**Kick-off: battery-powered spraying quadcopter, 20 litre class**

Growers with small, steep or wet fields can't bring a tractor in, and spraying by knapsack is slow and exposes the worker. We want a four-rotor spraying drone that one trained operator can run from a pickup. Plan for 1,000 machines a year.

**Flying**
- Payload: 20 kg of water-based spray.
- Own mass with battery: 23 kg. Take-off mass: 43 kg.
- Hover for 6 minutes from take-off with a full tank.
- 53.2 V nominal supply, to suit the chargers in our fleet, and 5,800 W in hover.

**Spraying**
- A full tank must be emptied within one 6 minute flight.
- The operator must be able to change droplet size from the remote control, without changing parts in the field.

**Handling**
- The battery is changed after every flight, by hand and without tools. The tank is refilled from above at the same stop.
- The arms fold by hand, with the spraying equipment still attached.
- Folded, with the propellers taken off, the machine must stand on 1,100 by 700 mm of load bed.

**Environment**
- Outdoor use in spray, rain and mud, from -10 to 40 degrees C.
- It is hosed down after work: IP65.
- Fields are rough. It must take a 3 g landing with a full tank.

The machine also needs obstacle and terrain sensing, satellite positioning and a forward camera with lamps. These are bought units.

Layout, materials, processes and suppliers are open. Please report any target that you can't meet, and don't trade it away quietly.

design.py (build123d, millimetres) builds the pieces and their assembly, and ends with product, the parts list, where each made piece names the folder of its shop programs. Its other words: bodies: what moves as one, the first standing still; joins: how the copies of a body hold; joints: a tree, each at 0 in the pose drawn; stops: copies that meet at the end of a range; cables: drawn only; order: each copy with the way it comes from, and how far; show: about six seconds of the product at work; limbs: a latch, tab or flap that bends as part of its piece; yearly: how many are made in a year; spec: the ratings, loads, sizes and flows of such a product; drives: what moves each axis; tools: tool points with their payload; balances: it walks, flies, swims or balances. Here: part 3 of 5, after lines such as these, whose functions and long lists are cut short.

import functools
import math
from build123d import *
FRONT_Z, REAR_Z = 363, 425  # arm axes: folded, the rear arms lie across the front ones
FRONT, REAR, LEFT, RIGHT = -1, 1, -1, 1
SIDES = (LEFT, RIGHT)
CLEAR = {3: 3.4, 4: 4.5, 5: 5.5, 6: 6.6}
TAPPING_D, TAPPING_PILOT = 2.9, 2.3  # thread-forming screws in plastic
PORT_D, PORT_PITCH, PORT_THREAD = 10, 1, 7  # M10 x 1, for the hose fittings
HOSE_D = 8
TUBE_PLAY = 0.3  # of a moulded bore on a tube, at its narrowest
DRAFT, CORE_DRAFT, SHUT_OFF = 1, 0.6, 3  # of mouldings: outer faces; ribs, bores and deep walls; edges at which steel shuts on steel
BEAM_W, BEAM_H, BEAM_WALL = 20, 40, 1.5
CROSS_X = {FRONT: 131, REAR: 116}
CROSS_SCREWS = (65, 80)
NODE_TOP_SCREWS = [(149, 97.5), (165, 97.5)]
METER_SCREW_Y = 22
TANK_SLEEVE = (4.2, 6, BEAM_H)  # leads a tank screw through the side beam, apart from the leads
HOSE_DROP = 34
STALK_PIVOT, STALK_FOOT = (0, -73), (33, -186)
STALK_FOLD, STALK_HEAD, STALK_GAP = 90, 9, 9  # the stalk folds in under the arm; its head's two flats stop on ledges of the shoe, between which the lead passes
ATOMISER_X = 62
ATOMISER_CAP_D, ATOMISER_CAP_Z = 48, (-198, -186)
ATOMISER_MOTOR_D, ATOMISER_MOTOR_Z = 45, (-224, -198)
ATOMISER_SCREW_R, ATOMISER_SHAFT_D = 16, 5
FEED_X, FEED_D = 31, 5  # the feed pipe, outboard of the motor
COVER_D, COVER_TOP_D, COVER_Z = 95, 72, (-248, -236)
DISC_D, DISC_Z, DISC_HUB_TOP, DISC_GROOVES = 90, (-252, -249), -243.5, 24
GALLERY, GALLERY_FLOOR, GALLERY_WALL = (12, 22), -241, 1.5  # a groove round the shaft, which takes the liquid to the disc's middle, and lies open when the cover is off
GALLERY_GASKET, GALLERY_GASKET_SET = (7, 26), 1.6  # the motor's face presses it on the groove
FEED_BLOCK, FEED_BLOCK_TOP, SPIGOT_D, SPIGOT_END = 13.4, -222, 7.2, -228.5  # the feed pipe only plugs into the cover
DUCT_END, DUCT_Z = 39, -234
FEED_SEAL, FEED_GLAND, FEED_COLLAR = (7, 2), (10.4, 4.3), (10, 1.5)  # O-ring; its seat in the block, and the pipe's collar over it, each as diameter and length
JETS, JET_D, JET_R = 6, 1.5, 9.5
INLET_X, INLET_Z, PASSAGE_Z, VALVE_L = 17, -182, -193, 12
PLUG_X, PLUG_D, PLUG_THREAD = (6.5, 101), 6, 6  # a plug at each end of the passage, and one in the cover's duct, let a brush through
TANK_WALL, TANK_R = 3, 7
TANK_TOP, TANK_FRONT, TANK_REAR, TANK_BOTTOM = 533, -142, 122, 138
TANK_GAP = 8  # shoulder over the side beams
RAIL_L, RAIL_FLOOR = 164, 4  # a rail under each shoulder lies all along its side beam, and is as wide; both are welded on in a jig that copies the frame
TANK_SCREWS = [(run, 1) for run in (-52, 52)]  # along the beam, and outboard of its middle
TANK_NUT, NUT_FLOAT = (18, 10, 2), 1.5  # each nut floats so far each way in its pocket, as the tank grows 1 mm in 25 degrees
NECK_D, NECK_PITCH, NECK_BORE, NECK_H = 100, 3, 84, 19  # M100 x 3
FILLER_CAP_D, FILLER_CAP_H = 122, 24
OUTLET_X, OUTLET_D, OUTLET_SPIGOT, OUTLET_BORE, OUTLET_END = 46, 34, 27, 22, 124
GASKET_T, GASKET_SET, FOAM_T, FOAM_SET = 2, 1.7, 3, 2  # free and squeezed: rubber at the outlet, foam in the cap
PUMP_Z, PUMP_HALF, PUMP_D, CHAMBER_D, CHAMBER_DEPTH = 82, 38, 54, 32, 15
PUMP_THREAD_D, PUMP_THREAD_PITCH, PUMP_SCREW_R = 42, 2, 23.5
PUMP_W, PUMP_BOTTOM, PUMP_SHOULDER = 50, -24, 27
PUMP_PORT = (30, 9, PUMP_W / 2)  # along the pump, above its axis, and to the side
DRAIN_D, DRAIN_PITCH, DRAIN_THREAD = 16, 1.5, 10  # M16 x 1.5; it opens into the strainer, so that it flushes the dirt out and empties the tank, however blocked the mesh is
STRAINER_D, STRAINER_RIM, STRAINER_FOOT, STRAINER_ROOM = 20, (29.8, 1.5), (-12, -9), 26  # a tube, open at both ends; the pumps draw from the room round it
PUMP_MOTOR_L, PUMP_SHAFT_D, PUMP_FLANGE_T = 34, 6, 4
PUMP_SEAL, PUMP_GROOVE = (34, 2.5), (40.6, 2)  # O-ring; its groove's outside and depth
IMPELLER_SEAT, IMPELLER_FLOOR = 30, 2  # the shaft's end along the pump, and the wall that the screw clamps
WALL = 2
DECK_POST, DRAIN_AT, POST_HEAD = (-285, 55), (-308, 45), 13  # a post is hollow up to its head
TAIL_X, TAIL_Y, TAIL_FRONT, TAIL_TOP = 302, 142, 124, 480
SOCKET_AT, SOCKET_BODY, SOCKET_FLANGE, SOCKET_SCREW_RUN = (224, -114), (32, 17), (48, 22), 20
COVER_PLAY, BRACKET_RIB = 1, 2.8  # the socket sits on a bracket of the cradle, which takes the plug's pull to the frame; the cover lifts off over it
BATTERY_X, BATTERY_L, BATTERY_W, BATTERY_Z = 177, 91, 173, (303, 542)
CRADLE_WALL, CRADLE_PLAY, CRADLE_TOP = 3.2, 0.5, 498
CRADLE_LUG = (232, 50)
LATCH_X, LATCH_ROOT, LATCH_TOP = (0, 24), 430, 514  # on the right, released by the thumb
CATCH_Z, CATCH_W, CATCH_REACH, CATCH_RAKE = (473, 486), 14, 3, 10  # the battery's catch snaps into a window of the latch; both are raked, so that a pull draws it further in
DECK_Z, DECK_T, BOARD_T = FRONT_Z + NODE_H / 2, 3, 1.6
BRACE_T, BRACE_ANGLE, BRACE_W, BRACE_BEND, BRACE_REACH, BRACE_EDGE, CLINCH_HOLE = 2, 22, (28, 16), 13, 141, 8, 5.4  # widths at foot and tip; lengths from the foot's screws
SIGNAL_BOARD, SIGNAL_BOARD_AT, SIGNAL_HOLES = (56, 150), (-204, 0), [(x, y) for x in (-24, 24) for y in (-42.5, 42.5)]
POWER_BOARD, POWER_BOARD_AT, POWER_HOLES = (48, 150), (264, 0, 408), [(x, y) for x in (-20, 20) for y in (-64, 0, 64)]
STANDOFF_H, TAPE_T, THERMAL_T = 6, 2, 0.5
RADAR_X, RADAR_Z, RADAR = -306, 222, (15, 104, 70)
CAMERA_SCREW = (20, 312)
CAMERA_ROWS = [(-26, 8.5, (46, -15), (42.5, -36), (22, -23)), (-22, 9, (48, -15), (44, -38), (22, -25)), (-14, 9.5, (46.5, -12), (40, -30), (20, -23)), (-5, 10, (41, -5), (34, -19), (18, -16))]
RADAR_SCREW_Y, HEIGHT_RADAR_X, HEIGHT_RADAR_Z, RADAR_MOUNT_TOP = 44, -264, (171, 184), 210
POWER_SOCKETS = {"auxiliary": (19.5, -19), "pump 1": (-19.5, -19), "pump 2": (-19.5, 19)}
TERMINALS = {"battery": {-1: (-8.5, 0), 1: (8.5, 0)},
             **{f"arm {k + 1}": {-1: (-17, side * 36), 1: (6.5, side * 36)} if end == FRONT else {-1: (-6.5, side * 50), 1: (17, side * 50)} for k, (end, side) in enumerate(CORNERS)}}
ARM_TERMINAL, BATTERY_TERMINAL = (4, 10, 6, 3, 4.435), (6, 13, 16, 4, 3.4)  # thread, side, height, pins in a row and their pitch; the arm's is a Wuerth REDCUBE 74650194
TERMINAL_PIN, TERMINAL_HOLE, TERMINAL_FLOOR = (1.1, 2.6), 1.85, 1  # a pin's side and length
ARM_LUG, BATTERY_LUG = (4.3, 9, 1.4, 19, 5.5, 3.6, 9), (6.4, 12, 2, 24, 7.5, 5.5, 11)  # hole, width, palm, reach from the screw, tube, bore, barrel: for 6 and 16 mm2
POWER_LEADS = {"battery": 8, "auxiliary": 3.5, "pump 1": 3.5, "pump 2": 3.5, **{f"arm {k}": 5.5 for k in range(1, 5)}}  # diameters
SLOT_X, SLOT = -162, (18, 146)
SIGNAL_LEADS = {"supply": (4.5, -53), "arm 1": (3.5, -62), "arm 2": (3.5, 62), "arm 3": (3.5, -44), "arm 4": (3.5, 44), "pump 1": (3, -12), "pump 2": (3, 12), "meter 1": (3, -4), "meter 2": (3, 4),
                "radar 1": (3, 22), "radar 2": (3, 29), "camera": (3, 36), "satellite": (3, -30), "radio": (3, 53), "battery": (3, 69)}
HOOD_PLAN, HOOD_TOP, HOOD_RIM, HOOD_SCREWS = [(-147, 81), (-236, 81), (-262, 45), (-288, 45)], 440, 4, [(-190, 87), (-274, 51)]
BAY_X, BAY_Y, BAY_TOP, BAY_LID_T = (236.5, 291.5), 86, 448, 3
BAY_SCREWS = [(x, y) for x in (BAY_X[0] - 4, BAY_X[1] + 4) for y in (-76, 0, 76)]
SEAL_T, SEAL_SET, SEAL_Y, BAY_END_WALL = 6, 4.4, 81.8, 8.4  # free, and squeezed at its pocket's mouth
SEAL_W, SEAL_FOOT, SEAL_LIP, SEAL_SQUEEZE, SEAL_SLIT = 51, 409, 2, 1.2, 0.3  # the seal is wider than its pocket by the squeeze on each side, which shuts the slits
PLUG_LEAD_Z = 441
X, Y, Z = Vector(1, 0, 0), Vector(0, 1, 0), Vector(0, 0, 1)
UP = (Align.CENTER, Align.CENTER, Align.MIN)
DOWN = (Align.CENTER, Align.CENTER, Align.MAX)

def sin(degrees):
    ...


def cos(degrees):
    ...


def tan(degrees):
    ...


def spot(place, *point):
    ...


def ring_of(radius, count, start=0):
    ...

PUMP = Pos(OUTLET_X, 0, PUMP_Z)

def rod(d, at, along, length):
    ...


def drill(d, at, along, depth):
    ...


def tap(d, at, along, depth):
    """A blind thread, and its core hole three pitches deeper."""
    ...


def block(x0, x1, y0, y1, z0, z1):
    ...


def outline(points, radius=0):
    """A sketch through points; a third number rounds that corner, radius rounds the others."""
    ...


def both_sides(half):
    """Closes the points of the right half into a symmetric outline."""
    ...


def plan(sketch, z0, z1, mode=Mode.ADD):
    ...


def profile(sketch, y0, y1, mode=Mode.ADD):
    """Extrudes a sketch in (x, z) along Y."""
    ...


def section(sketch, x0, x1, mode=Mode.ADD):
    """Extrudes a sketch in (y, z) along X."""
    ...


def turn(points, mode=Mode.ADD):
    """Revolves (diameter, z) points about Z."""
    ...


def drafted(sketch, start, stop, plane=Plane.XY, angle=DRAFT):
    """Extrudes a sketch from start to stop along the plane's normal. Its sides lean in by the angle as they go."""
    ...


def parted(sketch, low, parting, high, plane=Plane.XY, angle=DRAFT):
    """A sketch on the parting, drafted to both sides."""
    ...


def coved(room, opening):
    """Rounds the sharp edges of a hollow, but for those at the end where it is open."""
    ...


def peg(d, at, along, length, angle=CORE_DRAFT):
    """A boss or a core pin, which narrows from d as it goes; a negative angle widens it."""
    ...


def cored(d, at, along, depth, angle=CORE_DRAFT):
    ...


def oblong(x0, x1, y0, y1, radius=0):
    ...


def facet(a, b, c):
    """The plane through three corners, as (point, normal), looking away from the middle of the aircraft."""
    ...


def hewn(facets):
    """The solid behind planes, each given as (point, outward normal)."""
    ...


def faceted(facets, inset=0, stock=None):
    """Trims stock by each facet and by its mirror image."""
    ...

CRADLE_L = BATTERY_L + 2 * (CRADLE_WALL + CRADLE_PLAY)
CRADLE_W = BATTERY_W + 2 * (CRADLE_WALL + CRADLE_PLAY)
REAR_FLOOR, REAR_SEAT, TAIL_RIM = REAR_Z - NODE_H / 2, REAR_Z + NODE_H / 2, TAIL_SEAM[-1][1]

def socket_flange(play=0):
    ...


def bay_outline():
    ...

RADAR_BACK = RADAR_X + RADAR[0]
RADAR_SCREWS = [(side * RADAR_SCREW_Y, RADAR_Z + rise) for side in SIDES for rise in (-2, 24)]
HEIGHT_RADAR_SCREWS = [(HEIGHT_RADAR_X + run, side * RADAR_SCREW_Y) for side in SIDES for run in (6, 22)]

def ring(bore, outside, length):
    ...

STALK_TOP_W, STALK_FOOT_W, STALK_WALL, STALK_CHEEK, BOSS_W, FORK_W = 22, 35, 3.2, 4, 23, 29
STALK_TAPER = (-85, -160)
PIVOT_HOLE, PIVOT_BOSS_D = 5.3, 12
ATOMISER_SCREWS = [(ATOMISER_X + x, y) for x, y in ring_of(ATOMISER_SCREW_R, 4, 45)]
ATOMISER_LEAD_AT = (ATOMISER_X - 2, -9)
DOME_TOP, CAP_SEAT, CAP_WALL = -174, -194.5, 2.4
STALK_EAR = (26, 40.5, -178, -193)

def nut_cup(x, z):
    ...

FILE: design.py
def stalk_end_view(top_inset, foot_inset):
    top, foot = STALK_TOP_W / 2 - top_inset, STALK_FOOT_W / 2 - foot_inset
    return outline([(y, z) for z, y in both_sides([(-55, top), (STALK_TAPER[0], top), (STALK_TAPER[1], foot), (-200, foot)])])


def stalk_channel():
    """Open toward the body; hose and lead run down in it."""
    with BuildPart() as channel:
        profile(outline([(-60, -55), (4, -55), (36.5, -108, 60), (62, -158), (62, -200), (-60, -200)]), -20, 20)
        add(drafted(stalk_end_view(STALK_CHEEK, STALK_WALL), 63, -60, Plane.YZ, -CORE_DRAFT), mode=Mode.INTERSECT)
        for side in SIDES:  # the ears are thicker
            add(block(STALK_EAR[0] - 1, 80, side * BOSS_W / 2, side * 20, STALK_EAR[2], -210), mode=Mode.SUBTRACT)
    return channel.part


def stalk_notch():
    """In the back, behind the pivot's boss; the lead comes in here."""
    x, z = STALK_PIVOT
    return drafted(oblong(-8, 8, z - PIVOT_BOSS_D / 2 - 1, -50), x, 100, Plane.YZ, -CORE_DRAFT)


def make_stalk():
    (x, z), (front, back, _, foot) = STALK_PIVOT, STALK_EAR
    side_view = outline([(x - STALK_HEAD, z + STALK_HEAD, STALK_HEAD + 1), (13, z + STALK_HEAD, 3), (40, -108, 60), (65, -158, 4), (65, -166), (back, -168, 3), (back, foot, 5), (front, foot, 5),
                         (front, -158, 60), (17, -125, 80), (x - STALK_HEAD, -87, 10)])
    with BuildPart() as under_skin:
        add(parted(Pos(-0.8, 0) * side_view, -20, 0, 20, Plane.XZ, CORE_DRAFT))
        section(stalk_end_view(0.7, 0.7), -40, 80, Mode.INTERSECT)
    with BuildPart() as grooves:  # grip ribs, which run round onto the back, and the seam above the foot
        ribs = Sketch([Pos(14 + 3.1 * k, -92 - 6.5 * k) * Rot(0, 0, 28) * oblong(-35, 35, -0.8, 0.8).face() for k in range(-1, 8)])
        for side in SIDES:
            add(drafted(ribs, side * 4, side * 20, Plane.XZ, -CORE_DRAFT))
        with Locations(*[(45, side * 20, -162) for side in SIDES]):
            Box(50, 8, 1.5)
        add(under_skin.part, mode=Mode.SUBTRACT)
    with BuildPart() as stalk:
        add(parted(side_view, -20, 0, 20, Plane.XZ, CORE_DRAFT))
        section(stalk_end_view(0, 0), -40, 80, Mode.INTERSECT)
        add([stalk_channel(), stalk_notch()], mode=Mode.SUBTRACT)
        add(rod(PIVOT_BOSS_D, (x, 1 - STALK_TOP_W / 2, z), Y, STALK_TOP_W - 2))  # the bolt clamps through this boss
        add(grooves.part, mode=Mode.SUBTRACT)
        for side in SIDES:
            cored(PIVOT_HOLE - 0.1, (x, 0, z), Y * side, 20, -CORE_DRAFT)
        nut_cup(*STALK_FOOT)
        cored(8, (STALK_FOOT[0], FORK_W / 2, STALK_FOOT[1]), Y, 5, -DRAFT)
        drill(CLEAR[4], (STALK_FOOT[0], 20, STALK_FOOT[1]), -Y, 40)
    return stalk.part


def passage_cores():
    """They meet under the dome."""
    middle = sum(PLUG_X) / 2
    return [peg(FEED_D, (x, 0, PASSAGE_Z), X * math.copysign(1, middle - x), abs(middle - x), 0.55) for x in PLUG_X]

def make_atomiser_cap():
    (low, high), (bolt_x, bolt_z), feed, rib = ATOMISER_CAP_Z, STALK_FOOT, ATOMISER_X + FEED_X, FEED_D / 2 + 2
    with BuildPart() as boss:  # for the stalk's bolt
        profile(outline([(bolt_x - 4.8, low), (bolt_x + 4.8, low), (bolt_x + 4.5, bolt_z + 4.6, 4), (bolt_x - 4.5, bolt_z + 4.6, 4)]), -BOSS_W, BOSS_W)
        add(drafted(oblong(0, ATOMISER_X, -BOSS_W / 2 - 0.07, BOSS_W / 2 + 0.07), low, DOME_TOP, angle=CORE_DRAFT), mode=Mode.INTERSECT)
    with BuildPart() as cap:
        with Locations((ATOMISER_X, 0)):
            add(revolve(Plane.XZ * outline([(0, low), (ATOMISER_CAP_D / 2, low), (ATOMISER_CAP_D / 2 - 0.2, high, 3), (19, high), (18, DOME_TOP, 3), (0, DOME_TOP)]), Axis.Z, mode=Mode.PRIVATE))
        add(drafted(outline(both_sides([(PLUG_X[0] - 1, 5.5), (INLET_X - 4, 7.5, 6), (INLET_X + 4, 7.5, 6), (INLET_X + 8, rib)])), low, INLET_Z))
        add(drafted(oblong(INLET_X, 45, -rib, rib), low, PASSAGE_Z + rib))
        add(boss.part)
        add(drafted(oblong(ATOMISER_X, PLUG_X[1] + 1, -6, 6), low, high + 2))
        add(block(*PLUG_X, -30, 30, -240, 0), mode=Mode.INTERSECT)
        add(Solid.make_cone(5.5, FEED_COLLAR[0] / 2, low - FEED_BLOCK_TOP + FEED_COLLAR[1], Plane(origin=(feed, 0, low), z_dir=-Z)))
        add(rod(SPIGOT_D, (feed, 0, low), -Z, low - SPIGOT_END))
        chamfer(cap.edges().group_by(Axis.Z)[0], 0.3)
        for radius, top in ((ATOMISER_CAP_D / 2 - CAP_WALL, high - CAP_WALL), (18.3 - CAP_WALL, DOME_TOP - CAP_WALL)):  # hollow on both sides of the passage
            with BuildSketch(mode=Mode.PRIVATE) as hollow:
                with Locations((ATOMISER_X, 0)):
                    Circle(radius)
                    Rectangle(ATOMISER_CAP_D, 2 * rib - 0.4, mode=Mode.SUBTRACT)
                    with PolarLocations(ATOMISER_SCREW_R + 5, 4, 45):
                        SlotCenterToCenter(10, 9.4, mode=Mode.SUBTRACT)
            add(drafted(Sketch([face for face in hollow.faces() if face.area > 60]), low, top, angle=CORE_DRAFT), mode=Mode.SUBTRACT)
        for side in SIDES:
            add(drafted(oblong(bolt_x - 2.4, bolt_x + 2.4, side * rib, side * (BOSS_W / 2 - CAP_WALL)), low, bolt_z - 4.6), mode=Mode.SUBTRACT)
            for end in (-1, 1):
                cored(3.4, (ATOMISER_X + end * 19.4, side * 6.4, low), Z, high - CAP_WALL - low)
        for start, stop in ((ATOMISER_X - 15, ATOMISER_X + 15), (ATOMISER_X + 21.5, PLUG_X[1] - CAP_WALL)):  # slots over the passage keep the walls even
            add(drafted(oblong(start, stop, -2, 2, 1.5), PASSAGE_Z + rib, DOME_TOP, angle=-DRAFT), mode=Mode.SUBTRACT)
        with Locations((ATOMISER_X + 3, 0, DOME_TOP)):  # grooves across the crown
            with GridLocations(3.5, 0, 4, 1):
                Box(1.5, 12, 1.4, mode=Mode.SUBTRACT)
        cored(PORT_D - PORT_PITCH + 0.1, (INLET_X, 0, INLET_Z), -Z, INLET_Z - PASSAGE_Z + FEED_D / 2 + 0.3)  # and tapped
        add(passage_cores(), mode=Mode.SUBTRACT)  # the plugs' threads are tapped into it
        cored(FEED_D, (feed, 0, SPIGOT_END), Z, PASSAGE_Z - SPIGOT_END)
        drill(CLEAR[4], (bolt_x, 20, bolt_z), -Y, 40)
        drill(4.5, (*ATOMISER_LEAD_AT, DOME_TOP), -Z, 4)
        for x, y in ATOMISER_SCREWS:
            cored(CLEAR[3], (x, y, low), Z, 4, -CORE_DRAFT)
            cored(6, (x, y, CAP_SEAT), Z, 22, -CORE_DRAFT)
    return cap.part


COVER_SCREWS = ring_of(ATOMISER_SCREW_R, 3, 60)
COVER_SEAT = ATOMISER_MOTOR_Z[0] - 3.5
GALLERY_UNDER = GALLERY_FLOOR - GALLERY_WALL
GASKET_SEAT, GLAND_FLOOR = ATOMISER_MOTOR_Z[0] - GALLERY_GASKET_SET, FEED_BLOCK_TOP - FEED_GLAND[1]


def duct_core():
    return peg(FEED_D - 0.2, (DUCT_END, 0, DUCT_Z), -X, DUCT_END - JET_R)


def make_disc_cover(drilled=True):
    low, high, top = *COVER_Z, ATOMISER_MOTOR_Z[0]
    (inner, outer), half, rib = GALLERY, FEED_BLOCK / 2, FEED_D / 2 + 1.8
    bore, boss, lean = GALLERY_GASKET[0], outer + 2 * GALLERY_WALL, 2 * (top - GALLERY_FLOOR) * tan(CORE_DRAFT)
    with BuildPart() as cover:
        turn([(0, top), (41.6, top), (42, high + 2, 1.5), (COVER_TOP_D, high - 1, 1), (COVER_D, low + 1), (COVER_D, low), (0, low)])
        add(drafted(outline(both_sides([(FEED_X - half, half, 4), (DUCT_END + 1, half)])), high - 6, FEED_BLOCK_TOP, angle=CORE_DRAFT) & block(0, DUCT_END, -10, 10, low, 0))
        add(drafted(oblong(15, FEED_X, -rib, rib), high, DUCT_Z + rib))  # the duct runs from the block to the gallery
        turn([(COVER_D - 5, low), (COVER_TOP_D - 2, high - 3.2), (38.5, high), (38.2, COVER_SEAT), (boss + lean, COVER_SEAT), (boss, GALLERY_UNDER), (0, GALLERY_UNDER), (0, low)], Mode.SUBTRACT)
        add(drafted(oblong(outer / 2, 20, -rib, rib), COVER_SEAT, DUCT_Z - rib))
        add(drafted(oblong(19, FEED_X + 2, -rib + 0.15, rib - 0.15), high + 1, DUCT_Z - rib))
        add(drafted(oblong(14.8, 18.8, -2, 2, 1), top, DUCT_Z + rib), mode=Mode.SUBTRACT)  # a slot over the duct keeps the walls even
        cored(bore, (0, 0, top), -Z, top - low, -CORE_DRAFT)
        drill(FEED_GLAND[0], (FEED_X, 0, GLAND_FLOOR), Z, 10)
        cored(FEED_GLAND[0], (FEED_X, 0, FEED_BLOCK_TOP - 1), Z, 1, -20)
        drill(SPIGOT_D + TUBE_PLAY, (FEED_X, 0, SPIGOT_END - 0.3), Z, 10)
        drill(FEED_D - 0.8, (FEED_X, 0, DUCT_Z), Z, 10)
        add(duct_core(), mode=Mode.SUBTRACT)
        if drilled:
            tap(PLUG_D, (DUCT_END, 0, DUCT_Z), -X, PLUG_THREAD)
        turn([(inner + lean, GALLERY_FLOOR), (outer - lean, GALLERY_FLOOR), (outer, top), (inner, top)], Mode.SUBTRACT)
        drill(GALLERY_GASKET[1] + 0.4, (0, 0, GASKET_SEAT), Z, GASKET_T)
        for x, y in ring_of(JET_R, JETS, 30):
            drill(JET_D, (x, y, GALLERY_UNDER), Z, GALLERY_WALL + 1)
        for x, y in COVER_SCREWS:
            drill(CLEAR[3], (x, y, top), -Z, 4)
    return cover.part


PLUGS = [(Vector(PLUG_X[0], 0, PASSAGE_Z), -X), (Vector(PLUG_X[1], 0, PASSAGE_Z), X), (Vector(ATOMISER_X + DUCT_END, 0, DUCT_Z), X)]


def make_gallery_gasket():
    return ring(*GALLERY_GASKET, GASKET_T)


def make_passage_plug():
    with BuildPart() as plug:
        turn([(0, 1 - PLUG_THREAD), (PLUG_D, 1 - PLUG_THREAD), (PLUG_D, 0), (10, 0), (10, 1.5), (9, 2), (0, 2)])
        with Locations((0, 0, 2)):
            Box(1.2, 10, 1, align=DOWN, mode=Mode.SUBTRACT)
    return plug.part


DISC_PROFILE = [(DISC_D - 4, DISC_Z[0]), (DISC_D, DISC_Z[1] - 2), (DISC_D - 0.1, DISC_Z[1]), (10.4, DISC_Z[1], 1), (10, DISC_HUB_TOP)]
DISC_FLOOR, DISC_GROOVE = DISC_Z[1], (14, 2, 0.6)  # groove: from radius, wide, deep
DISC_HOLE = (CLEAR[3], (0, 0, DISC_Z[0]), Z, DISC_FLOOR - DISC_Z[0] + 0.5)


def flatted(d, length):
    """The disc's seat on its shaft."""
    return rod(d, (0, 0, DISC_FLOOR), Z, length) & block(-d, d / 2 - 0.5, -d, d, DISC_FLOOR, 0)


def make_disc(drilled=True):
    start, wide, deep = DISC_GROOVE
    with BuildPart() as disc:
        turn([(0, DISC_Z[0]), *DISC_PROFILE, (0, DISC_HUB_TOP)])
        add(flatted(ATOMISER_SHAFT_D + 0.05, 20), mode=Mode.SUBTRACT)
        if drilled:
            drill(*DISC_HOLE)
        with BuildSketch(Plane.XY.offset(DISC_Z[1])):
            with PolarLocations(start + DISC_D / 4, DISC_GROOVES):
                SlotCenterToCenter(DISC_D / 2, wide)
        extrude(amount=-deep, mode=Mode.SUBTRACT)
    return disc.part


def make_atomiser_motor():
    low, high = ATOMISER_MOTOR_Z
    with BuildPart() as motor:
        turn([(0, low), (ATOMISER_MOTOR_D, low), (ATOMISER_MOTOR_D, low + 2), (42, low + 2), (42, high - 3), (ATOMISER_MOTOR_D, high - 3), (ATOMISER_MOTOR_D, high), (0, high)])
        with BuildPart(mode=Mode.PRIVATE) as fins:
            with Locations((0, 0, (low + high) / 2)):
                with PolarLocations(21, 24):
                    Box(5, 1.6, 30, rotation=(32, 0, 0))
            turn([(41, low + 1), (ATOMISER_MOTOR_D - 0.4, low + 1), (ATOMISER_MOTOR_D - 0.4, high - 1), (41, high - 1)], Mode.INTERSECT)
        add(fins.part)
        drill(ATOMISER_SHAFT_D + 0.06, (0, 0, low), Z, 20)
        for x, y in ring_of(ATOMISER_SCREW_R, 4, 45):
            drill(3, (x, y, high), -Z, 6)
        for x, y in COVER_SCREWS:
            drill(3, (x, y, low), Z, 6)
    return motor.part


def make_atomiser_shaft():
    with BuildPart() as shaft:
        add(flatted(ATOMISER_SHAFT_D, 8))
        add(rod(ATOMISER_SHAFT_D, (0, 0, DISC_FLOOR + 8), Z, ATOMISER_MOTOR_Z[0] + 11.9 - DISC_FLOOR))
        drill(3, (0, 0, DISC_FLOOR), Z, 7)
    return shaft.part


# ---- Tank fittings, each welded by its flat shoulder with a heated tool
NECK_OUTSIDE = [(NECK_BORE + 8, -TANK_WALL), (NECK_BORE + 8, 0), (NECK_D + 2, 0), (NECK_D + 2, 2), (NECK_D - 4.4, 2), (NECK_D - 4.4, 6), (NECK_D, 6), (NECK_D, NECK_H - 1.5), (NECK_D - 3, NECK_H)]
NECK_INSIDE = [(NECK_BORE - 4, -TANK_WALL), (NECK_BORE - 4, NECK_H - 3), (NECK_BORE, NECK_H - 3), (NECK_BORE, NECK_H)]
OUTLET_OUTSIDE = [(39, OUTLET_END), (39, OUTLET_END + 4), (OUTLET_D, OUTLET_END + 4), (OUTLET_D, TANK_BOTTOM), (OUTLET_SPIGOT, TANK_BOTTOM), (OUTLET_SPIGOT, TANK_BOTTOM + TANK_WALL - 0.5),
                  (OUTLET_SPIGOT - 1, TANK_BOTTOM + TANK_WALL)]
NUT_POCKET, NUT_HOLE = [size + 2 * NUT_FLOAT for size in TANK_NUT[:2]], TANK_SLEEVE[1] + 2 * NUT_FLOAT


def make_filler_neck():
    with BuildPart() as neck:
        turn(NECK_OUTSIDE + NECK_INSIDE[::-1])
    return neck.part


def make_tank_outlet():
    with BuildPart() as outlet:
        turn([(OUTLET_BORE, OUTLET_END), *OUTLET_OUTSIDE, (OUTLET_BORE, OUTLET_OUTSIDE[-1][1])])
    return outlet.part


def make_tank_rail():
    """The weld shuts the nuts into their pockets."""
    with BuildPart() as rail:
        Box(RAIL_L, BEAM_W, TANK_GAP, align=UP)
        with BuildSketch(Plane.XY.offset(RAIL_FLOOR)):
            with Locations(*TANK_SCREWS):
                RectangleRounded(*NUT_POCKET, 2.2)
        extrude(amount=TANK_GAP, mode=Mode.SUBTRACT)
        for x, y in TANK_SCREWS:
            drill(NUT_HOLE, (x, y, 0), Z, RAIL_FLOOR)
    return rail.part


def make_tank_nut():
    """The screw draws its barrel down on the sleeve, so that the base holds the rail without crushing it."""
    long, wide, thick = TANK_NUT
    with BuildPart() as nut:
        plan(outline(both_sides([(-long / 2, wide / 2), (long / 2, wide / 2)]), 2.2), RAIL_FLOOR, RAIL_FLOOR + thick)
        Cylinder(TANK_SLEEVE[1] / 2, RAIL_FLOOR, align=UP)
        drill(4, (0, 0, 0), Z, TANK_GAP)
    return nut.part


CAP_ROOF, CAP_SKIRT = NECK_H + FOAM_SET, 3
CAP_THREAD_END = CAP_ROOF - 5
FILLER_CAP_OUTSIDE = [(FILLER_CAP_D, CAP_SKIRT), (FILLER_CAP_D - 0.5, FILLER_CAP_H - 7), (FILLER_CAP_D - 2, FILLER_CAP_H - 3), (FILLER_CAP_D - 9, FILLER_CAP_H)]
CAP_HOLLOW = [(NECK_D + 5, CAP_SKIRT), (FILLER_CAP_D - 5, CAP_SKIRT), (FILLER_CAP_D - 5.5, FILLER_CAP_H - 7.5), (FILLER_CAP_D - 8, CAP_ROOF - 0.5), (FILLER_CAP_D - 11, CAP_ROOF), (NECK_D + 5.6, CAP_ROOF)]  # between its two skirts
CAP_CORE = [(NECK_D - 3.6, CAP_SKIRT), (NECK_D - 4, CAP_ROOF)]  # as moulded, before the thread is cut
CAP_LUG_H, CAP_GROOVE = 2.2, (64, 72, 1)  # the ring in its top: inside, outside and depth
CAP_VENT, CAP_VENT_D = (0, 26, FILLER_CAP_H), 6  # lets air in as the pumps draw


def make_filler_cap(threaded=True):
    top = FILLER_CAP_H
    bore = [(NECK_D, CAP_SKIRT), (NECK_D, CAP_THREAD_END), (NECK_D + 1, CAP_THREAD_END), (NECK_D + 1, CAP_ROOF)] if threaded else CAP_CORE
    with BuildSketch() as lugs:  # for the fingers
        with PolarLocations(46.5, 4, 8):
            RectangleRounded(18, 10, 4)
    with BuildPart() as cap:
        turn([*FILLER_CAP_OUTSIDE, (0, top), (0, CAP_ROOF), *bore[::-1]])
        turn(CAP_HOLLOW, Mode.SUBTRACT)
        with PolarLocations(0, 12, 23):
            add(drafted(oblong(NECK_D / 2 + 1.8, FILLER_CAP_D / 2 - 2, -0.9, 0.9), CAP_ROOF, CAP_SKIRT + 1, angle=CORE_DRAFT))
        add(drafted(lugs.sketch, top, top + CAP_LUG_H, angle=3))
        add(Pos(0, 0, top - CAP_GROOVE[2]) * ring(*CAP_GROOVE), mode=Mode.SUBTRACT)
        if threaded:
            drill(CAP_VENT_D, CAP_VENT, -Z, 10)
    return cap.part


def make_vent_valve():
    under = CAP_ROOF - CAP_VENT[2]
    with BuildPart() as valve:  # a duckbill below a flange and a bead
        turn([(4, 0.8), (8.5, 0.8), (8.5, 0), (CAP_VENT_D, 0), (CAP_VENT_D, under), (CAP_VENT_D + 1.2, under), (5.4, under - 2), (2, under - 9), (0, under - 9), (0, under - 7), (4, under - 1.5)])
    return valve.part


def make_filler_gasket():
    return ring(NECK_BORE - 6, NECK_D + 0.6, FOAM_T)  # stays in the cap, behind its thread


def make_outlet_gasket():
    return ring(OUTLET_BORE + 1, PUMP_THREAD_D - 0.4, GASKET_T)


def make_filler_strainer():
    # A mesh basket that hangs by its rim on z = 0; only its frame is drawn
    d, depth, rim, rim_t = 79, 60, NECK_BORE - 0.4, 3
    with BuildPart() as basket:
        turn([(0, -depth), (d - 4, -depth), (d, 0), (rim, 0), (rim, rim_t), (d - 3, rim_t), (d - 6.6, 1.5 - depth), (0, 1.5 - depth)])
        with Locations((0, 0, -depth / 2)):
            with PolarLocations(d / 2 - 2, 6):
                Box(d / 4, d / 3, depth - 6, mode=Mode.SUBTRACT)
    return basket.part


# ---- Pumps
PUMP_TOP = OUTLET_END - GASKET_SET - PUMP_Z
PUMP_THREAD_FROM, NUT_BOTTOM = 30, 29
PUMP_SCREWS = ring_of(PUMP_SCREW_R, 3, 90)  # in (y, z)
PUMP_ENDS = [PUMP * Rot(0, 0, 180), PUMP]  # each looks along its +X; the first feeds the front arms
DRAIN_HOLE = (DRAIN_D, (0, 0, PUMP_BOTTOM), Z, DRAIN_THREAD, DRAIN_PITCH)
PORT_HOLES = [(PORT_D, (end * PUMP_PORT[0], end * PUMP_PORT[2], PUMP_PORT[1]), Y * -end, PORT_THREAD, PORT_PITCH) for end in (-1, 1)]
PORT_DEPTH = 20
RIM_SEAT, FOOT_BORE = PUMP_TOP - STRAINER_RIM[1], STRAINER_D + 0.1  # the foot's gap is finer than the mesh
STRAINER_SEAT = [(STRAINER_RIM[0] + 0.2, PUMP_TOP), (STRAINER_RIM[0] + 0.2, RIM_SEAT), (STRAINER_ROOM, RIM_SEAT), (STRAINER_ROOM, STRAINER_FOOT[1] + 2), (FOOT_BORE, STRAINER_FOOT[1]),
                 (FOOT_BORE, STRAINER_FOOT[0])]


def make_pump_housing():
    with BuildPart() as housing:
        add(block(-PUMP_HALF, PUMP_HALF, -PUMP_W / 2, PUMP_W / 2, PUMP_BOTTOM, PUMP_SHOULDER))
        turn([(0, 0), (38, 0), (38, PUMP_THREAD_FROM), (PUMP_THREAD_D, PUMP_THREAD_FROM), (PUMP_THREAD_D, PUMP_TOP - 1), (PUMP_THREAD_D - 2, PUMP_TOP), (0, PUMP_TOP)])
        for d, at, along, depth, pitch in (DRAIN_HOLE, *PORT_HOLES):
            drill(d, at, along, depth)
            drill(d - pitch, at, along, PORT_DEPTH + 1)
        turn([(0, PUMP_TOP), *STRAINER_SEAT, (0, STRAINER_FOOT[0])], Mode.SUBTRACT)
        for end in (-1, 1):
            drill(14, (0, 0, 0), X * end, PUMP_HALF)
            drill(CHAMBER_D, (end * PUMP_HALF, 0, 0), X * -end, CHAMBER_DEPTH)
            add(rod(PUMP_GROOVE[0], (end * PUMP_HALF, 0, 0), X * -end, PUMP_GROOVE[1]) - rod(PUMP_SEAL[0], (end * PUMP_HALF, 0, 0), X * -end, 3), mode=Mode.SUBTRACT)
            for y, z in PUMP_SCREWS:
                drill(TAPPING_PILOT, (end * PUMP_HALF, y, z), X * -end, 11)
    return housing.part


def make_outlet_strainer():
    # Only its frame is drawn
    foot, low, high = STRAINER_FOOT[0] + 0.5, STRAINER_FOOT[1] + 2, RIM_SEAT - 3
    with BuildPart() as tube:
        turn([(STRAINER_D - 3, foot), (STRAINER_D, foot), (STRAINER_D, RIM_SEAT), (STRAINER_RIM[0], RIM_SEAT), (STRAINER_RIM[0], PUMP_TOP), (STRAINER_D - 3, PUMP_TOP)])
        with Locations((0, 0, low)):
            with PolarLocations(STRAINER_D / 2, 6):
                Box(6, 7, high - low, align=UP, mode=Mode.SUBTRACT)
    return tube.part


def make_drain_plug():
    with BuildPart() as plug:
        turn([(0, -8), (DRAIN_D - 2, -8), (DRAIN_D, -7), (DRAIN_D, 0), (22, 0), (22, 3), (0, 3)])
        with BuildSketch(Plane.XY.offset(3)):
            SlotOverall(21, 5)
        extrude(amount=8)
    return plug.part


NUT_LIP = OUTLET_END + 4 - PUMP_Z
NUT_THREAD_END = NUT_LIP - 5
NUT_D, NUT_TOP, NUT_EYE, NUT_FLUTES = 54, NUT_LIP + 4, OUTLET_D + 0.6, (6, 15, ring_of(28.5, 18))  # flutes: diameter, length, places


def make_ring_nut():
    size, length, places = NUT_FLUTES
    with BuildPart() as nut:
        turn([(PUMP_THREAD_D, NUT_BOTTOM), (NUT_D, NUT_BOTTOM), (NUT_D, NUT_TOP - 1), (NUT_D - 2, NUT_TOP), (NUT_EYE, NUT_TOP), (NUT_EYE, NUT_LIP), (PUMP_THREAD_D + 1, NUT_LIP),
              (PUMP_THREAD_D + 1, NUT_THREAD_END), (PUMP_THREAD_D, NUT_THREAD_END)])
        with Locations(*[(x, y, NUT_TOP) for x, y in places]):
            Cylinder(size / 2, length, align=DOWN, mode=Mode.SUBTRACT)
    return nut.part


def d_shaft(d, x0, x1):
    return rod(d, (x0, 0, 0), X, x1 - x0) & block(x0, x1, -d, d, -d, d / 2 - 0.5)


IMPELLER_BACK, IMPELLER_T = PUMP_HALF - 1, 2


def make_impeller():
    face, front = IMPELLER_BACK - IMPELLER_T, PUMP_HALF - CHAMBER_DEPTH + 0.8
    with BuildSketch() as vanes:
        with PolarLocations(10.6, 6):
            Rectangle(7.8, 1.6, rotation=35)
    with BuildPart() as impeller:
        add(rod(CHAMBER_D - 3, (face, 0, 0), X, IMPELLER_T))
        add(peg(10.4, (face, 0, 0), -X, face - IMPELLER_SEAT + IMPELLER_FLOOR, DRAFT))
        add(drafted(vanes.sketch, face, front, Plane.YZ, CORE_DRAFT))
        add(d_shaft(PUMP_SHAFT_D + 0.1, IMPELLER_SEAT, IMPELLER_BACK), mode=Mode.SUBTRACT)
        drill(CLEAR[3], (IMPELLER_SEAT, 0, 0), -X, IMPELLER_FLOOR)
    return impeller.part


def make_pump_motor():
    with BuildPart() as motor:
        add(rod(PUMP_D, (PUMP_HALF, 0, 0), X, PUMP_FLANGE_T))
        add(rod(38, (PUMP_HALF, 0, 0), X, PUMP_MOTOR_L))
        fillet(motor.edges().sort_by(Axis.X)[-1], 3)
        drill(PUMP_SHAFT_D + 0.06, (PUMP_HALF, 0, 0), X, 26)
        for y, z in PUMP_SCREWS:
            drill(CLEAR[3], (PUMP_HALF, y, z), X, PUMP_FLANGE_T)
    return motor.part


def make_pump_shaft():
    with BuildPart() as shaft:
        add(d_shaft(PUMP_SHAFT_D, IMPELLER_SEAT, PUMP_HALF))
        add(rod(PUMP_SHAFT_D, (PUMP_HALF, 0, 0), X, 25.9))
        drill(3, (IMPELLER_SEAT, 0, 0), X, 8)
    return shaft.part


METER_OUT, METER_IN = 42, 36


def make_flow_meter():
    """Hangs under z = 0; the liquid comes in from below and leaves to both sides."""
    axis = BEAM_H / 2 - HOSE_DROP
    with BuildPart() as meter:
        plan(outline(both_sides([(-BEAM_W / 2, 30), (BEAM_W / 2, 30)]), 3), -23, 0)
        add(rod(14, (0, -METER_OUT, axis), Y, 2 * METER_OUT))
        add(rod(14, (0, 0, 0), -Z, METER_IN))
        drill(6, (0, -METER_OUT, axis), Y, 2 * METER_OUT)
        drill(6, (0, 0, axis), -Z, METER_IN)
        drill(HOSE_D + 0.2, (0, 0, -METER_IN), Z, 14)
        for side in SIDES:
            drill(HOSE_D + 0.2, (0, side * METER_OUT, axis), Y * -side, 14)
            drill(4, (0, side * METER_SCREW_Y, 0), -Z, 8)
    return meter.part


def make_drip_valve():
    """A push-in fitting for 8 mm hose. Its check valve keeps the tank, which stands above the discs, from running out when the pumps stop."""
    collet = [(13.8, 16), (10, 16), (10, 17.1), (12, 17.1), (12, 18.5), (8.2, 18.5), (8.2, 0), (6, 0)]
    with BuildPart() as valve:
        turn([(6, -6), (PORT_D, -6), (PORT_D, 0), (13.8, 0), *[(d, VALVE_L + z) for d, z in collet]])
    return valve.part


ELBOW_H, ELBOW_REACH = 15, 23.5


def make_push_in_elbow():
    with BuildPart() as elbow:  # swivels on its stud; the 8 mm hose comes from +X
        add(rod(PORT_D, (0, 0, 0), -Z, 6))
        add(rod(14.6, (0, 0, 0), Z, ELBOW_H))
        with Locations((0, 0, ELBOW_H)):
            Sphere(7.6)
        add(rod(14.6, (0, 0, ELBOW_H), X, ELBOW_REACH))
        drill(5.6, (0, 0, -6), Z, ELBOW_H + 8)
        drill(5.4, (0, 0, ELBOW_H), X, 6)
        drill(HOSE_D + 0.2, (5, 0, ELBOW_H), X, 30)
    return elbow.part


COUPLING_END, COUPLING_L = 81, 24


def make_hose_coupling():
    """Its stem plugs into the front pump's elbow, in whose axes it is drawn. It shuts as the hose is pulled, so that the tank lifts out dry."""
    start = COUPLING_END - COUPLING_L
    with BuildPart() as coupling:
        revolve(Pos(0, 0, ELBOW_H) * outline([(5, 3), (5, HOSE_D / 2 + 0.1), (start - 8, HOSE_D / 2 + 0.1), (start, 6), (start + 12, 6), (start + 12, 7.5), (COUPLING_END - 1, 7.5), (COUPLING_END, 6.5),
                                              (COUPLING_END, HOSE_D / 2 + 0.1), (COUPLING_END - 14, HOSE_D / 2 + 0.1), (COUPLING_END - 14, 3)]), Axis((0, 0, ELBOW_H), X))
    return coupling.part


# ---- Battery
CRADLE_FLANGE_T, CRADLE_FLARE = 4, (1.2, 4)  # the rim leads the battery in: wide and high
CRADLE_INSIDE, CRADLE_BOTTOM = CRADLE_W / 2 - CRADLE_WALL, BATTERY_Z[0] - CRADLE_WALL
ARCH, ARCH_HOLES = (42, 487, 494), (-22, 10)  # a panel in the left wall: half width, and height at its ends and its middle
CRADLE_PILOTS = [(TAPPING_PILOT, (SOCKET_AT[0] - BATTERY_X + end * SOCKET_SCREW_RUN, SOCKET_AT[1], TAIL_TOP), -Z, 11) for end in (FRONT, REAR)]


def tapered(long, wide, radius, low, high):
    """A box of the cradle's taper, whose sizes hold at the flanges."""
    grown = (high - REAR_SEAT) * tan(CORE_DRAFT)
    return drafted(oblong(-long / 2 - grown, long / 2 + grown, -wide / 2 - grown, wide / 2 + grown, radius), high, low, angle=CORE_DRAFT)


def cradle_inside():
    return tapered(CRADLE_L - 2 * CRADLE_WALL, CRADLE_W - 2 * CRADLE_WALL, 3, BATTERY_Z[0], CRADLE_TOP + 1)


def cradle_windows(along):
    """For the cooling air, in the wall that looks along a direction."""
    floor = BATTERY_Z[0]
    if along.X:
        rows, half = [(floor + 12, 385), *[(410, 466)] * (along.X < 0)], CRADLE_L / 2
        windows = [oblong(y - 21, y + 21, low, high, 6) for y in (-54, 0, 54) for low, high in rows]
    else:
        half, windows = CRADLE_W / 2, [oblong(x - 7, x + 7, floor + 10, 390, 4) for x in (-30, 30)]
    return [drafted(window, half - 6, half + 34, Plane(origin=(0, 0, 0), x_dir=Z.cross(along), z_dir=along), -3) for window in windows]


def catch_top(y):
    return CATCH_Z[1] + (y - CRADLE_INSIDE) * tan(CATCH_RAKE)


def latch_cuts():
    """Two slits free the latch; the battery's catch lies in its window."""
    (start, stop), near, far = LATCH_X, CRADLE_INSIDE - 1, CRADLE_INSIDE + 12
    with BuildPart() as cuts:
        for x in (start - 2, stop):
            profile(outline([(x, LATCH_ROOT, 0.9), (x + 2, LATCH_ROOT, 0.9), (x + 2, CRADLE_TOP + 1), (x, CRADLE_TOP + 1)]), near, far)
        section(outline([(near, CATCH_Z[0]), (far, CATCH_Z[0] - 1), (far, catch_top(far)), (near, catch_top(near))]), (start + stop - CATCH_W) / 2, (start + stop + CATCH_W) / 2)
    return cuts.part


def socket_bracket():
    """In plan: ribs from the left wall to the socket's two screws."""
    (x, y), rib, root = (SOCKET_AT[0] - BATTERY_X, SOCKET_AT[1]), BRACKET_RIB / 2, 1 - CRADLE_W / 2
    near, far, tie, corner = x - SOCKET_SCREW_RUN, x + SOCKET_SCREW_RUN, y + SOCKET_BODY[1] / 2 + 3, CRADLE_L / 2 - 2
    with BuildSketch() as ribs:
        add(outline([(near - rib, root + 1), (near - rib, y), (near + rib, y), (near + rib, tie - rib), (far - rib, tie - rib), (far - rib, y), (far + rib, y), (far + rib, tie + rib / 2), (corner, root + 4)]))
        add(outline([(near + rib, root + 0.4), (near + rib, tie + rib), (far - 3 * rib, tie + rib, 1), (corner, root + 0.4)]), mode=Mode.SUBTRACT)
    return ribs.sketch


def make_battery_cradle(drilled=True):
    """About the battery's upright axis."""
    long, wide, seat, top = CRADLE_L / 2, CRADLE_W / 2, REAR_SEAT, CRADLE_TOP
    flare, lead_in = CRADLE_FLARE
    with BuildPart() as cradle:
        add(parted(oblong(-long, long, -wide, wide, 6), CRADLE_BOTTOM, seat, top, angle=CORE_DRAFT))
        for side in SIDES:
            add(drafted(oblong(142 - BATTERY_X, 172 - BATTERY_X, side * (wide - 1), side * 103), seat, seat + CRADLE_FLANGE_T))
            for x in (143.5 - BATTERY_X, 157 - BATTERY_X, 170.5 - BATTERY_X):
                slope = facet((x, side * 102, seat + CRADLE_FLANGE_T), (x + 1, side * 102, seat + CRADLE_FLANGE_T), (x, side * (wide - 1), 474))
                add(drafted(oblong(x - 1.1, x + 1.1, side * (wide - 2), side * 102), seat + 1, 476, angle=CORE_DRAFT) & hewn([slope]))
            for x, y in NODE_TOP_SCREWS:
                drill(CLEAR[4], (x - BATTERY_X, side * y, seat), Z, CRADLE_FLANGE_T)
            x, y = CRADLE_LUG[0] - BATTERY_X, side * CRADLE_LUG[1]
            add(drafted(oblong(y - 3.1, y + 3.1, REAR_FLOOR - 1, REAR_FLOOR + 10.5), long - 2, x + 3.2, Plane.YZ, CORE_DRAFT) & block(0, 100, -100, 100, REAR_FLOOR, top))
            for at in (x, x - 4.4):  # the screw's hole, and one that keeps the wall even
                drill(TAPPING_PILOT, (at, y, REAR_FLOOR), Z, 8.5)
        add(drafted(socket_bracket(), seat, TAIL_TOP - WALL - 1, angle=CORE_DRAFT))
        for end in (FRONT, REAR):
            x, y = SOCKET_AT[0] - BATTERY_X + end * SOCKET_SCREW_RUN, SOCKET_AT[1]
            add(peg(6.5, (x, y, seat), Z, TAIL_TOP - seat))
            cored(3.4, (x, y, seat), Z, TAIL_TOP - seat - POST_HEAD - 1.5)
        add(coved(cradle_inside(), Z), mode=Mode.SUBTRACT)
        for grown, z in ((0, top - lead_in), (flare, top)):
            with BuildSketch(Plane.XY.offset(z)):
                RectangleRounded(CRADLE_L - 2 * (CRADLE_WALL - grown) + 0.8, CRADLE_W - 2 * (CRADLE_WALL - grown) + 0.8, 3 + grown)
        loft(mode=Mode.SUBTRACT)
        section(outline([(CRADLE_INSIDE + 1.2, top - 2), (wide + 3, LATCH_TOP, 1), (wide + 6, LATCH_TOP, 1), (wide - 0.6, top - 9)]), *LATCH_X)  # for the thumb
        add([latch_cuts(), *[window for along in (X, -X, Y, -Y) for window in cradle_windows(along)]], mode=Mode.SUBTRACT)
        for side in SIDES:
            add(drafted(oblong(-32, 32, side * 12, side * 74, 6), BATTERY_Z[0], CRADLE_BOTTOM, angle=-3), mode=Mode.SUBTRACT)
        half, ends, crest = ARCH
        with BuildSketch(Plane.XZ.offset(wide)):
            with BuildLine():
                arch = ThreePointArc((-half, ends), (0, crest), (half, ends))
                Polyline(arch @ 0, (-half, TAIL_TOP), (half, TAIL_TOP), arch @ 1)
            make_face()
        extrude(amount=-1, mode=Mode.SUBTRACT)
        for x in ARCH_HOLES:
            drill(5, (x, -wide, ends + 2), Y, CRADLE_WALL)
        for hole in CRADLE_PILOTS * drilled:
            drill(*hole)
    return cradle.part


def make_battery():
    long, wide, (low, top) = BATTERY_L / 2 + 0.5, BATTERY_W / 2 + 0.5, BATTERY_Z
    with BuildPart() as pack:
        add(tapered(BATTERY_L, BATTERY_W, 5, low, CRADLE_TOP + 1))
        chamfer(pack.faces().sort_by(Axis.Z)[0].edges(), 2)
        plan(outline(both_sides([(-long - 2, wide + 2), (long + 2, wide + 2)]), 3), CRADLE_TOP + 1, 518)
        plan(outline(both_sides([(-long + 1, wide - 11), (11 - long, wide - 11), (11 - long, wide - 2), (long - 11, wide - 2), (long - 11, wide - 11), (long - 1, wide - 11)]), 2), 518, top)
        with BuildSketch(Plane.YZ.offset(-19)):  # carrying strap
            with BuildLine():
                upper = Spline((-62, top + 2), (-45, top + 3), (0, top + 19), (45, top + 4), (62, top + 2), tangents=((1, 0), (1, 0)))
                Spline((-45, top - 1), (0, top + 16), (45, top - 1), tangents=((1, 0.3), (1, -0.3)))
                Polyline(upper @ 0, (-62, top - 1), (-45, top - 1))
                Polyline(upper @ 1, (62, top - 1), (45, top - 1))
            make_face()
        extrude(amount=24)
        add(block(-22, 8, 60, 80, top, top + 4))
        root, tip, middle = wide - 1, CRADLE_INSIDE + CATCH_REACH, sum(LATCH_X) / 2  # the catch, with its ramp
        section(outline([(root, CATCH_Z[0]), (tip, CATCH_Z[1] - 2), *[(y, catch_top(y) - 0.3) for y in (tip, root)]]), middle - CATCH_W / 2 + 1, middle + CATCH_W / 2 - 1)
    return pack.part


PLUG_NOSE = (SOCKET_BODY[0] - 4, SOCKET_BODY[1] - 4, 12)


def make_battery_socket():
    with BuildPart() as socket:
        plan(socket_flange(), 0, 3)
        Box(*SOCKET_BODY, 16, align=DOWN)
        with Locations((0, 0, 3)):
            Box(*PLUG_NOSE, align=DOWN, mode=Mode.SUBTRACT)
        for end in (-1, 1):
            drill(CLEAR[3], (end * SOCKET_SCREW_RUN, 0, 0), Z, 3)
    return socket.part


def make_battery_plug():
    long, wide, deep = PLUG_NOSE
    with BuildPart() as plug:
        with Locations((0, 0, 3)):
            Box(long + 0.02, wide + 0.02, deep, align=DOWN)
        plan(outline(both_sides([(-16, 8), (16, 8)]), 4), 3, 9)
    return plug.part


def make_plug_boot():
    with BuildPart() as boot:
        for z, long, wide in ((9, 16, 8), (24, 15, 7.5), (33, 10, 7)):
            with BuildSketch(Plane.XY.offset(z)):
                RectangleRounded(2 * long, 2 * wide, 4)
        loft(ruled=True)
    return boot.part


# ---- Electronics
SIGNAL_BOARD_Z = DECK_Z + STANDOFF_H
SIGNAL_POSTS = [(SIGNAL_BOARD_AT[0] + x, y) for x, y in SIGNAL_HOLES]

HOOD_POSTS = [(x, side * y) for x, y in HOOD_SCREWS for side in SIDES]
DECK_SCREWS = [(-x, side * y) for x, y in NODE_TOP_SCREWS for side in SIDES]
BRACE_Y, BRACE_RISE = sum(CROSS_SCREWS) / 2, DECK_Z - FRONT_Z + BEAM_H / 2
BRACE_KNEES = (BRACE_BEND, BRACE_BEND + BRACE_RISE / tan(BRACE_ANGLE))
BRACES = [Pos(-CROSS_X[FRONT], side * BRACE_Y, FRONT_Z - BEAM_H / 2 - BRACE_T) * Rot(0, 0, 180) for side in SIDES]
BRACE_TIPS = [(-CROSS_X[FRONT] - BRACE_REACH, side * BRACE_Y) for side in SIDES]


def brace_plan(stretch=0):
    """Seen from above; the blank is longer by stretch."""
    (foot, tip), (low, high) = BRACE_W, BRACE_KNEES
    with BuildSketch() as sketch:
        add(outline(both_sides([(-BRACE_EDGE, foot / 2, 3), (low + 3, foot / 2), (high + stretch - 3, tip / 2), (BRACE_REACH + stretch + BRACE_EDGE, tip / 2, 3)])))
        with Locations(*[(0, y - BRACE_Y) for y in CROSS_SCREWS]):
            Circle(CLEAR[4] / 2, mode=Mode.SUBTRACT)
        with Locations((BRACE_REACH + stretch, 0)):
            Circle(CLINCH_HOLE / 2, mode=Mode.SUBTRACT)
    return sketch.sketch


def make_deck_brace():
    (low, high), shift, end = BRACE_KNEES, BRACE_T / 2 * tan(BRACE_ANGLE / 2), BRACE_REACH + BRACE_EDGE
    under = [(-BRACE_EDGE, 0), (low + shift, 0, 2 * BRACE_T), (high + shift, BRACE_RISE, BRACE_T), (end, BRACE_RISE)]
    over = [(end, BRACE_RISE + BRACE_T), (high - shift, BRACE_RISE + BRACE_T, 2 * BRACE_T), (low - shift, BRACE_T, BRACE_T), (-BRACE_EDGE, BRACE_T)]
    with BuildPart() as brace:
        profile(outline(under + over), -BRACE_W[0], BRACE_W[0])
        plan(brace_plan(), 0, BRACE_RISE + BRACE_T, Mode.INTERSECT)
    return brace.part


def make_deck():
    with BuildPart() as deck:
        with BuildSketch():
            add(outline(both_sides([(-143, 104), (-176, 104), (-236, 82), (-281, 82), (-293, 62)]), 4))
            with Locations((SLOT_X, 0)):  # the leads come up here
                RectangleRounded(*SLOT, 6, mode=Mode.SUBTRACT)
            with Locations(*DECK_SCREWS, *BRACE_TIPS):
                Circle(CLEAR[4] / 2, mode=Mode.SUBTRACT)
            with Locations(*[(DECK_POST[0], side * DECK_POST[1]) for side in SIDES]):
                Circle(CLEAR[3] / 2, mode=Mode.SUBTRACT)
            with Locations(*SIGNAL_POSTS, *HOOD_POSTS):
                Circle(2.1, mode=Mode.SUBTRACT)
        extrude(amount=DECK_T)
    return deck.part


def hood_outline(inset=0):
    return offset(outline(both_sides(HOOD_PLAN), 6), -inset, mode=Mode.PRIVATE) if inset else outline(both_sides(HOOD_PLAN), 6)


def hood_body(inset):
    """Its back leans with the canopy's."""
    with BuildPart() as body:
        add(drafted(hood_outline(HOOD_RIM - WALL + inset), DECK_Z, HOOD_TOP - inset))
    return faceted([((HOOD_PLAN[0][0] - HOOD_RIM + WALL, 0, SIGNAL_BOARD_Z + 3), (cos(17), 0, sin(17)))], inset, body.part.solid())


def make_hood():
    rim = DECK_Z + DECK_T + FOAM_SET
    with BuildPart() as hood:
        plan(hood_outline(), rim, SIGNAL_BOARD_Z + 3)
        for x, y in HOOD_POSTS:
            plan(outline([(x - 4.5, 0), (x + 4.5, 0), (x + 4.5, y + math.copysign(4.5, y), 4), (x - 4.5, y + math.copysign(4.5, y), 4)]), SIGNAL_BOARD_Z, SIGNAL_BOARD_Z + 3)
            drill(CLEAR[3], (x, y, SIGNAL_BOARD_Z), Z, 3)
        add(hood_body(0) & block(-400, 0, -200, 200, SIGNAL_BOARD_Z, HOOD_TOP))
        add(coved(hood_body(WALL), -Z), mode=Mode.SUBTRACT)
    return hood.part


def make_hood_gasket():
    # Stuck to the deck. A knife slit along the row of holes, not drawn, lets the leads in
    with BuildPart() as gasket:
        with BuildSketch():
            add(hood_outline())
            add(hood_outline(HOOD_RIM + 1) & outline(both_sides([(-300, 100), (SLOT_X - SLOT[0] / 2 - 4, 100)])), mode=Mode.SUBTRACT)
            for d, y in SIGNAL_LEADS.values():
                with Locations((SLOT_X, y)):
                    Circle(d / 2, mode=Mode.SUBTRACT)
        extrude(amount=FOAM_T)
    return gasket.part


def lug_place(socket, pole):
    """On top of a terminal, X along its lead."""
    x, y = TERMINALS[socket][pole]
    high = (BATTERY_TERMINAL if socket == "battery" else ARM_TERMINAL)[2]
    return Pos(*POWER_BOARD_AT) * Pos(x, y, BOARD_T + high) * Rot(0, 0, 90 if y > 0 else -90)


def lead_start(socket, pole=0):
    """Where a lead sets out for the bay's end: at its lug's mouth, or over its plug."""
    if not pole:
        x, y = POWER_SOCKETS[socket]
        return Vector(POWER_BOARD_AT[0] + x, y, PLUG_LEAD_Z)
    reach, tube = (BATTERY_LUG if socket == "battery" else ARM_LUG)[3:5]
    return spot(lug_place(socket, pole), reach, 0, tube / 2)


def make_bay_seal(side):
    """Lies flat, its X and Y being the aircraft's x and z. A slit runs from the top edge to each hole, through any hole above it."""
    holes = [(d, at.X, at.Z) for socket, d in POWER_LEADS.items() for pole in TERMINALS.get(socket, [0]) if (at := lead_start(socket, pole)).Y * side > 0]
    with BuildPart() as seal:
        with BuildSketch():
            with Locations(Pos(POWER_BOARD_AT[0], BAY_TOP) * Rot(0, 0, 180)):  # it tapers as its pocket does
                Trapezoid(SEAL_W + 2 * SEAL_SQUEEZE, BAY_TOP - SEAL_FOOT + SEAL_SQUEEZE, 90 - CORE_DRAFT, align=(Align.CENTER, Align.MIN))
            for d, x, z in holes:
                to_x, to_z = next(((a, b) for _, a, b in holes if b > z and abs(a - x) < 3), (x, BAY_TOP))
                add(outline([(x - SEAL_SLIT / 2, z), (x + SEAL_SLIT / 2, z), (to_x + SEAL_SLIT / 2, to_z), (to_x - SEAL_SLIT / 2, to_z)]), mode=Mode.SUBTRACT)
                with Locations((x, z)):
                    Circle(d / 2, mode=Mode.SUBTRACT)
        extrude(amount=SEAL_T)
    return seal.part


def make_bay_gasket():
    with BuildPart() as gasket:
        plan(bay_outline(), 0, FOAM_T)
    return gasket.part


def make_bay_lid():
    with BuildPart() as lid:
        with BuildSketch():
            add(bay_outline())
            for (front, y), (rear, _) in zip(BAY_SCREWS[:3], BAY_SCREWS[3:]):
                with Locations(((front + rear) / 2, y)):
                    SlotCenterToCenter(rear - front, 7)
            with Locations(*BAY_SCREWS):
                Circle(CLEAR[3] / 2, mode=Mode.SUBTRACT)
        extrude(amount=BAY_LID_T)
    return lid.part


def bare_board(size, holes):
    with BuildPart() as board:
        with BuildSketch():
            Rectangle(*size)
            with Locations(*holes):
                Circle(1.6, mode=Mode.SUBTRACT)
        extrude(amount=BOARD_T)
    return board.part


def make_signal_board():
    return bare_board(SIGNAL_BOARD, SIGNAL_HOLES)


def make_power_board():
    with BuildPart() as board:
        add(bare_board(POWER_BOARD, POWER_HOLES))
        for socket, places in TERMINALS.items():
            row, pitch = (BATTERY_TERMINAL if socket == "battery" else ARM_TERMINAL)[3:]
            with Locations(*places.values()):
                with GridLocations(pitch, pitch, row, row):
                    Cylinder(TERMINAL_HOLE / 2, BOARD_T, align=UP, mode=Mode.SUBTRACT)
    return board.part


def module(size, radius=3):
    with BuildPart() as case:
        Box(*size, align=UP)
        fillet(case.edges().filter_by(Axis.Z), radius)
    return case.part


def make_camera():
    """About the middle of its seat on the chin."""
    with BuildPart() as camera:
        for x, top, (wide, hip), (pod_y, pod_z), (bridge, under) in CAMERA_ROWS:
            with BuildSketch(Plane.YZ.offset(x)):
                half = [(bridge, under, 9), (pod_y, pod_z, 2.5), (wide, hip, 14), (wide - 1, top, 4)]
                add(outline([*half, *[(-y, *rest) for y, *rest in half[::-1]]]))
        loft()
        add(drafted(oblong(-27, 27, -8, 10, 5), -8, 0, Plane.YZ, 8))  # neck
        with BuildPart(mode=Mode.PRIVATE) as visor:
            profile(outline([(-30.5, 7.5, 0.9), (-30.5, 9.8, 0.9), (-16, 12.5, 40), (-3, 13, 2), (-3, 8)]), -50, 50)
            plan(outline(both_sides([(-30.5, 48.5, 3), (-3, 42, 5)])), 0, 20, Mode.INTERSECT)
        add(visor.part)
        x, z = CAMERA_ROWS[0][0], -13
        add(peg(17, (x + 1, 0, z), -X, 5, 12))
        fillet(camera.edges(Select.LAST).filter_by(GeomType.CIRCLE).sort_by(Axis.X)[0], 1.2)
        cored(9.5, (x - 4, 0, z), X, 2, 30)
        for side in SIDES:  # lamps
            add(drafted(outline([(side * 20, 0, 2), (side * 43, 1, 3), (side * 44, -15, 10), (side * 41, -31, 1.5), (side * 22, -16, 8)]), x - 0.5, x + 4, Plane.YZ, 15), mode=Mode.SUBTRACT)
            add(peg(16, (x + 4.5, side * 33, -9), -X, 2.5, 30))
            drill(3, (0, side * CAMERA_SCREW[0], 0), -X, 7)
    return camera.part


def make_front_radar():
    with BuildPart() as radar:
        add(block(RADAR_X, RADAR_BACK, -RADAR[1] / 2, RADAR[1] / 2, RADAR_Z - RADAR[2] / 2, RADAR_Z + RADAR[2] / 2))
        fillet(radar.edges().filter_by(Axis.X), 4)
        chamfer(radar.faces().sort_by(Axis.X)[0].edges(), 1.5)
        for y, z in RADAR_SCREWS:
            drill(3, (RADAR_BACK, y, z), -X, 7)
    return radar.part


def make_height_radar():
    with BuildPart() as radar:
        plan(outline(both_sides([(HEIGHT_RADAR_X - 33, 52), (HEIGHT_RADAR_X + 33, 52)]), 5), *HEIGHT_RADAR_Z)
        for x, y in HEIGHT_RADAR_SCREWS:
            drill(3, (x, y, HEIGHT_RADAR_Z[1]), -Z, 7)
    return radar.part


def make_stub_antenna():
    with BuildPart() as antenna:
        turn([(0, -10), (6, -10), (6, 0), (24.5, 0), (24.5, 14), (23.5, 14), (21.5, 62, 2), (0, 62)])
    return antenna.part


def make_rod_aerial(neck, direction, length, root_d, tip_d):
    """An M6 bulkhead socket on z = 0, a knuckle, and the rod."""
    with BuildPart() as aerial:
        turn([(0, -8), (6, -8), (6, 0), (9, 0), (9, neck), (0, neck)])
        with Locations((0, 0, neck)):
            Sphere(5)
        add(Solid.make_cone(root_d / 2, tip_d / 2, length, Plane(origin=(0, 0, neck), z_dir=direction)))
    return aerial.part


# ---- Standard parts
def screw(d, length, head_d, head_h, dome, socket):
    with BuildPart() as part:
        turn([(0, -length), (0.78 * d, -length), (d, 0.12 * d - length), (d, 0), (head_d, 0), *dome, (0, head_h)])
        with BuildSketch(Plane.XY.offset(head_h)):
            RegularPolygon(socket / 2, 6, major_radius=False)
        extrude(amount=-0.55 * head_h, mode=Mode.SUBTRACT)
    return part.part


def make_cap_screw(d, length):
    head, socket = {3: (5.5, 2.5), 4: (7, 3), 5: (8.5, 4)}[d]
    return screw(d, length, head, d, [(head, 0.9 * d), (0.9 * head, d)], socket)


def make_button_screw(d, length):
    head, socket = {3: (5.7, 2), 4: (7.6, 2.5), 5: (9.5, 3), 6: (10.5, 4)}[d]
    return screw(d, length, head, 0.55 * d, [(head, 0.08 * d), (0.82 * head, 0.32 * d), (0.5 * head, 0.55 * d)], socket)


def make_tapping_screw(length):
    with BuildPart() as part:
        turn([(0, -length), (0.6, -length), (TAPPING_D, 2.3 - length), (TAPPING_D, 0), (5.5, 0), (5.5, 1.4), (3.6, 2.4), (0, 2.4)])
        with Locations((0, 0, 2.4)):
            Box(2.6, 0.6, 1.2, align=DOWN, mode=Mode.SUBTRACT)
            Box(0.6, 2.6, 1.2, align=DOWN, mode=Mode.SUBTRACT)
    return part.part
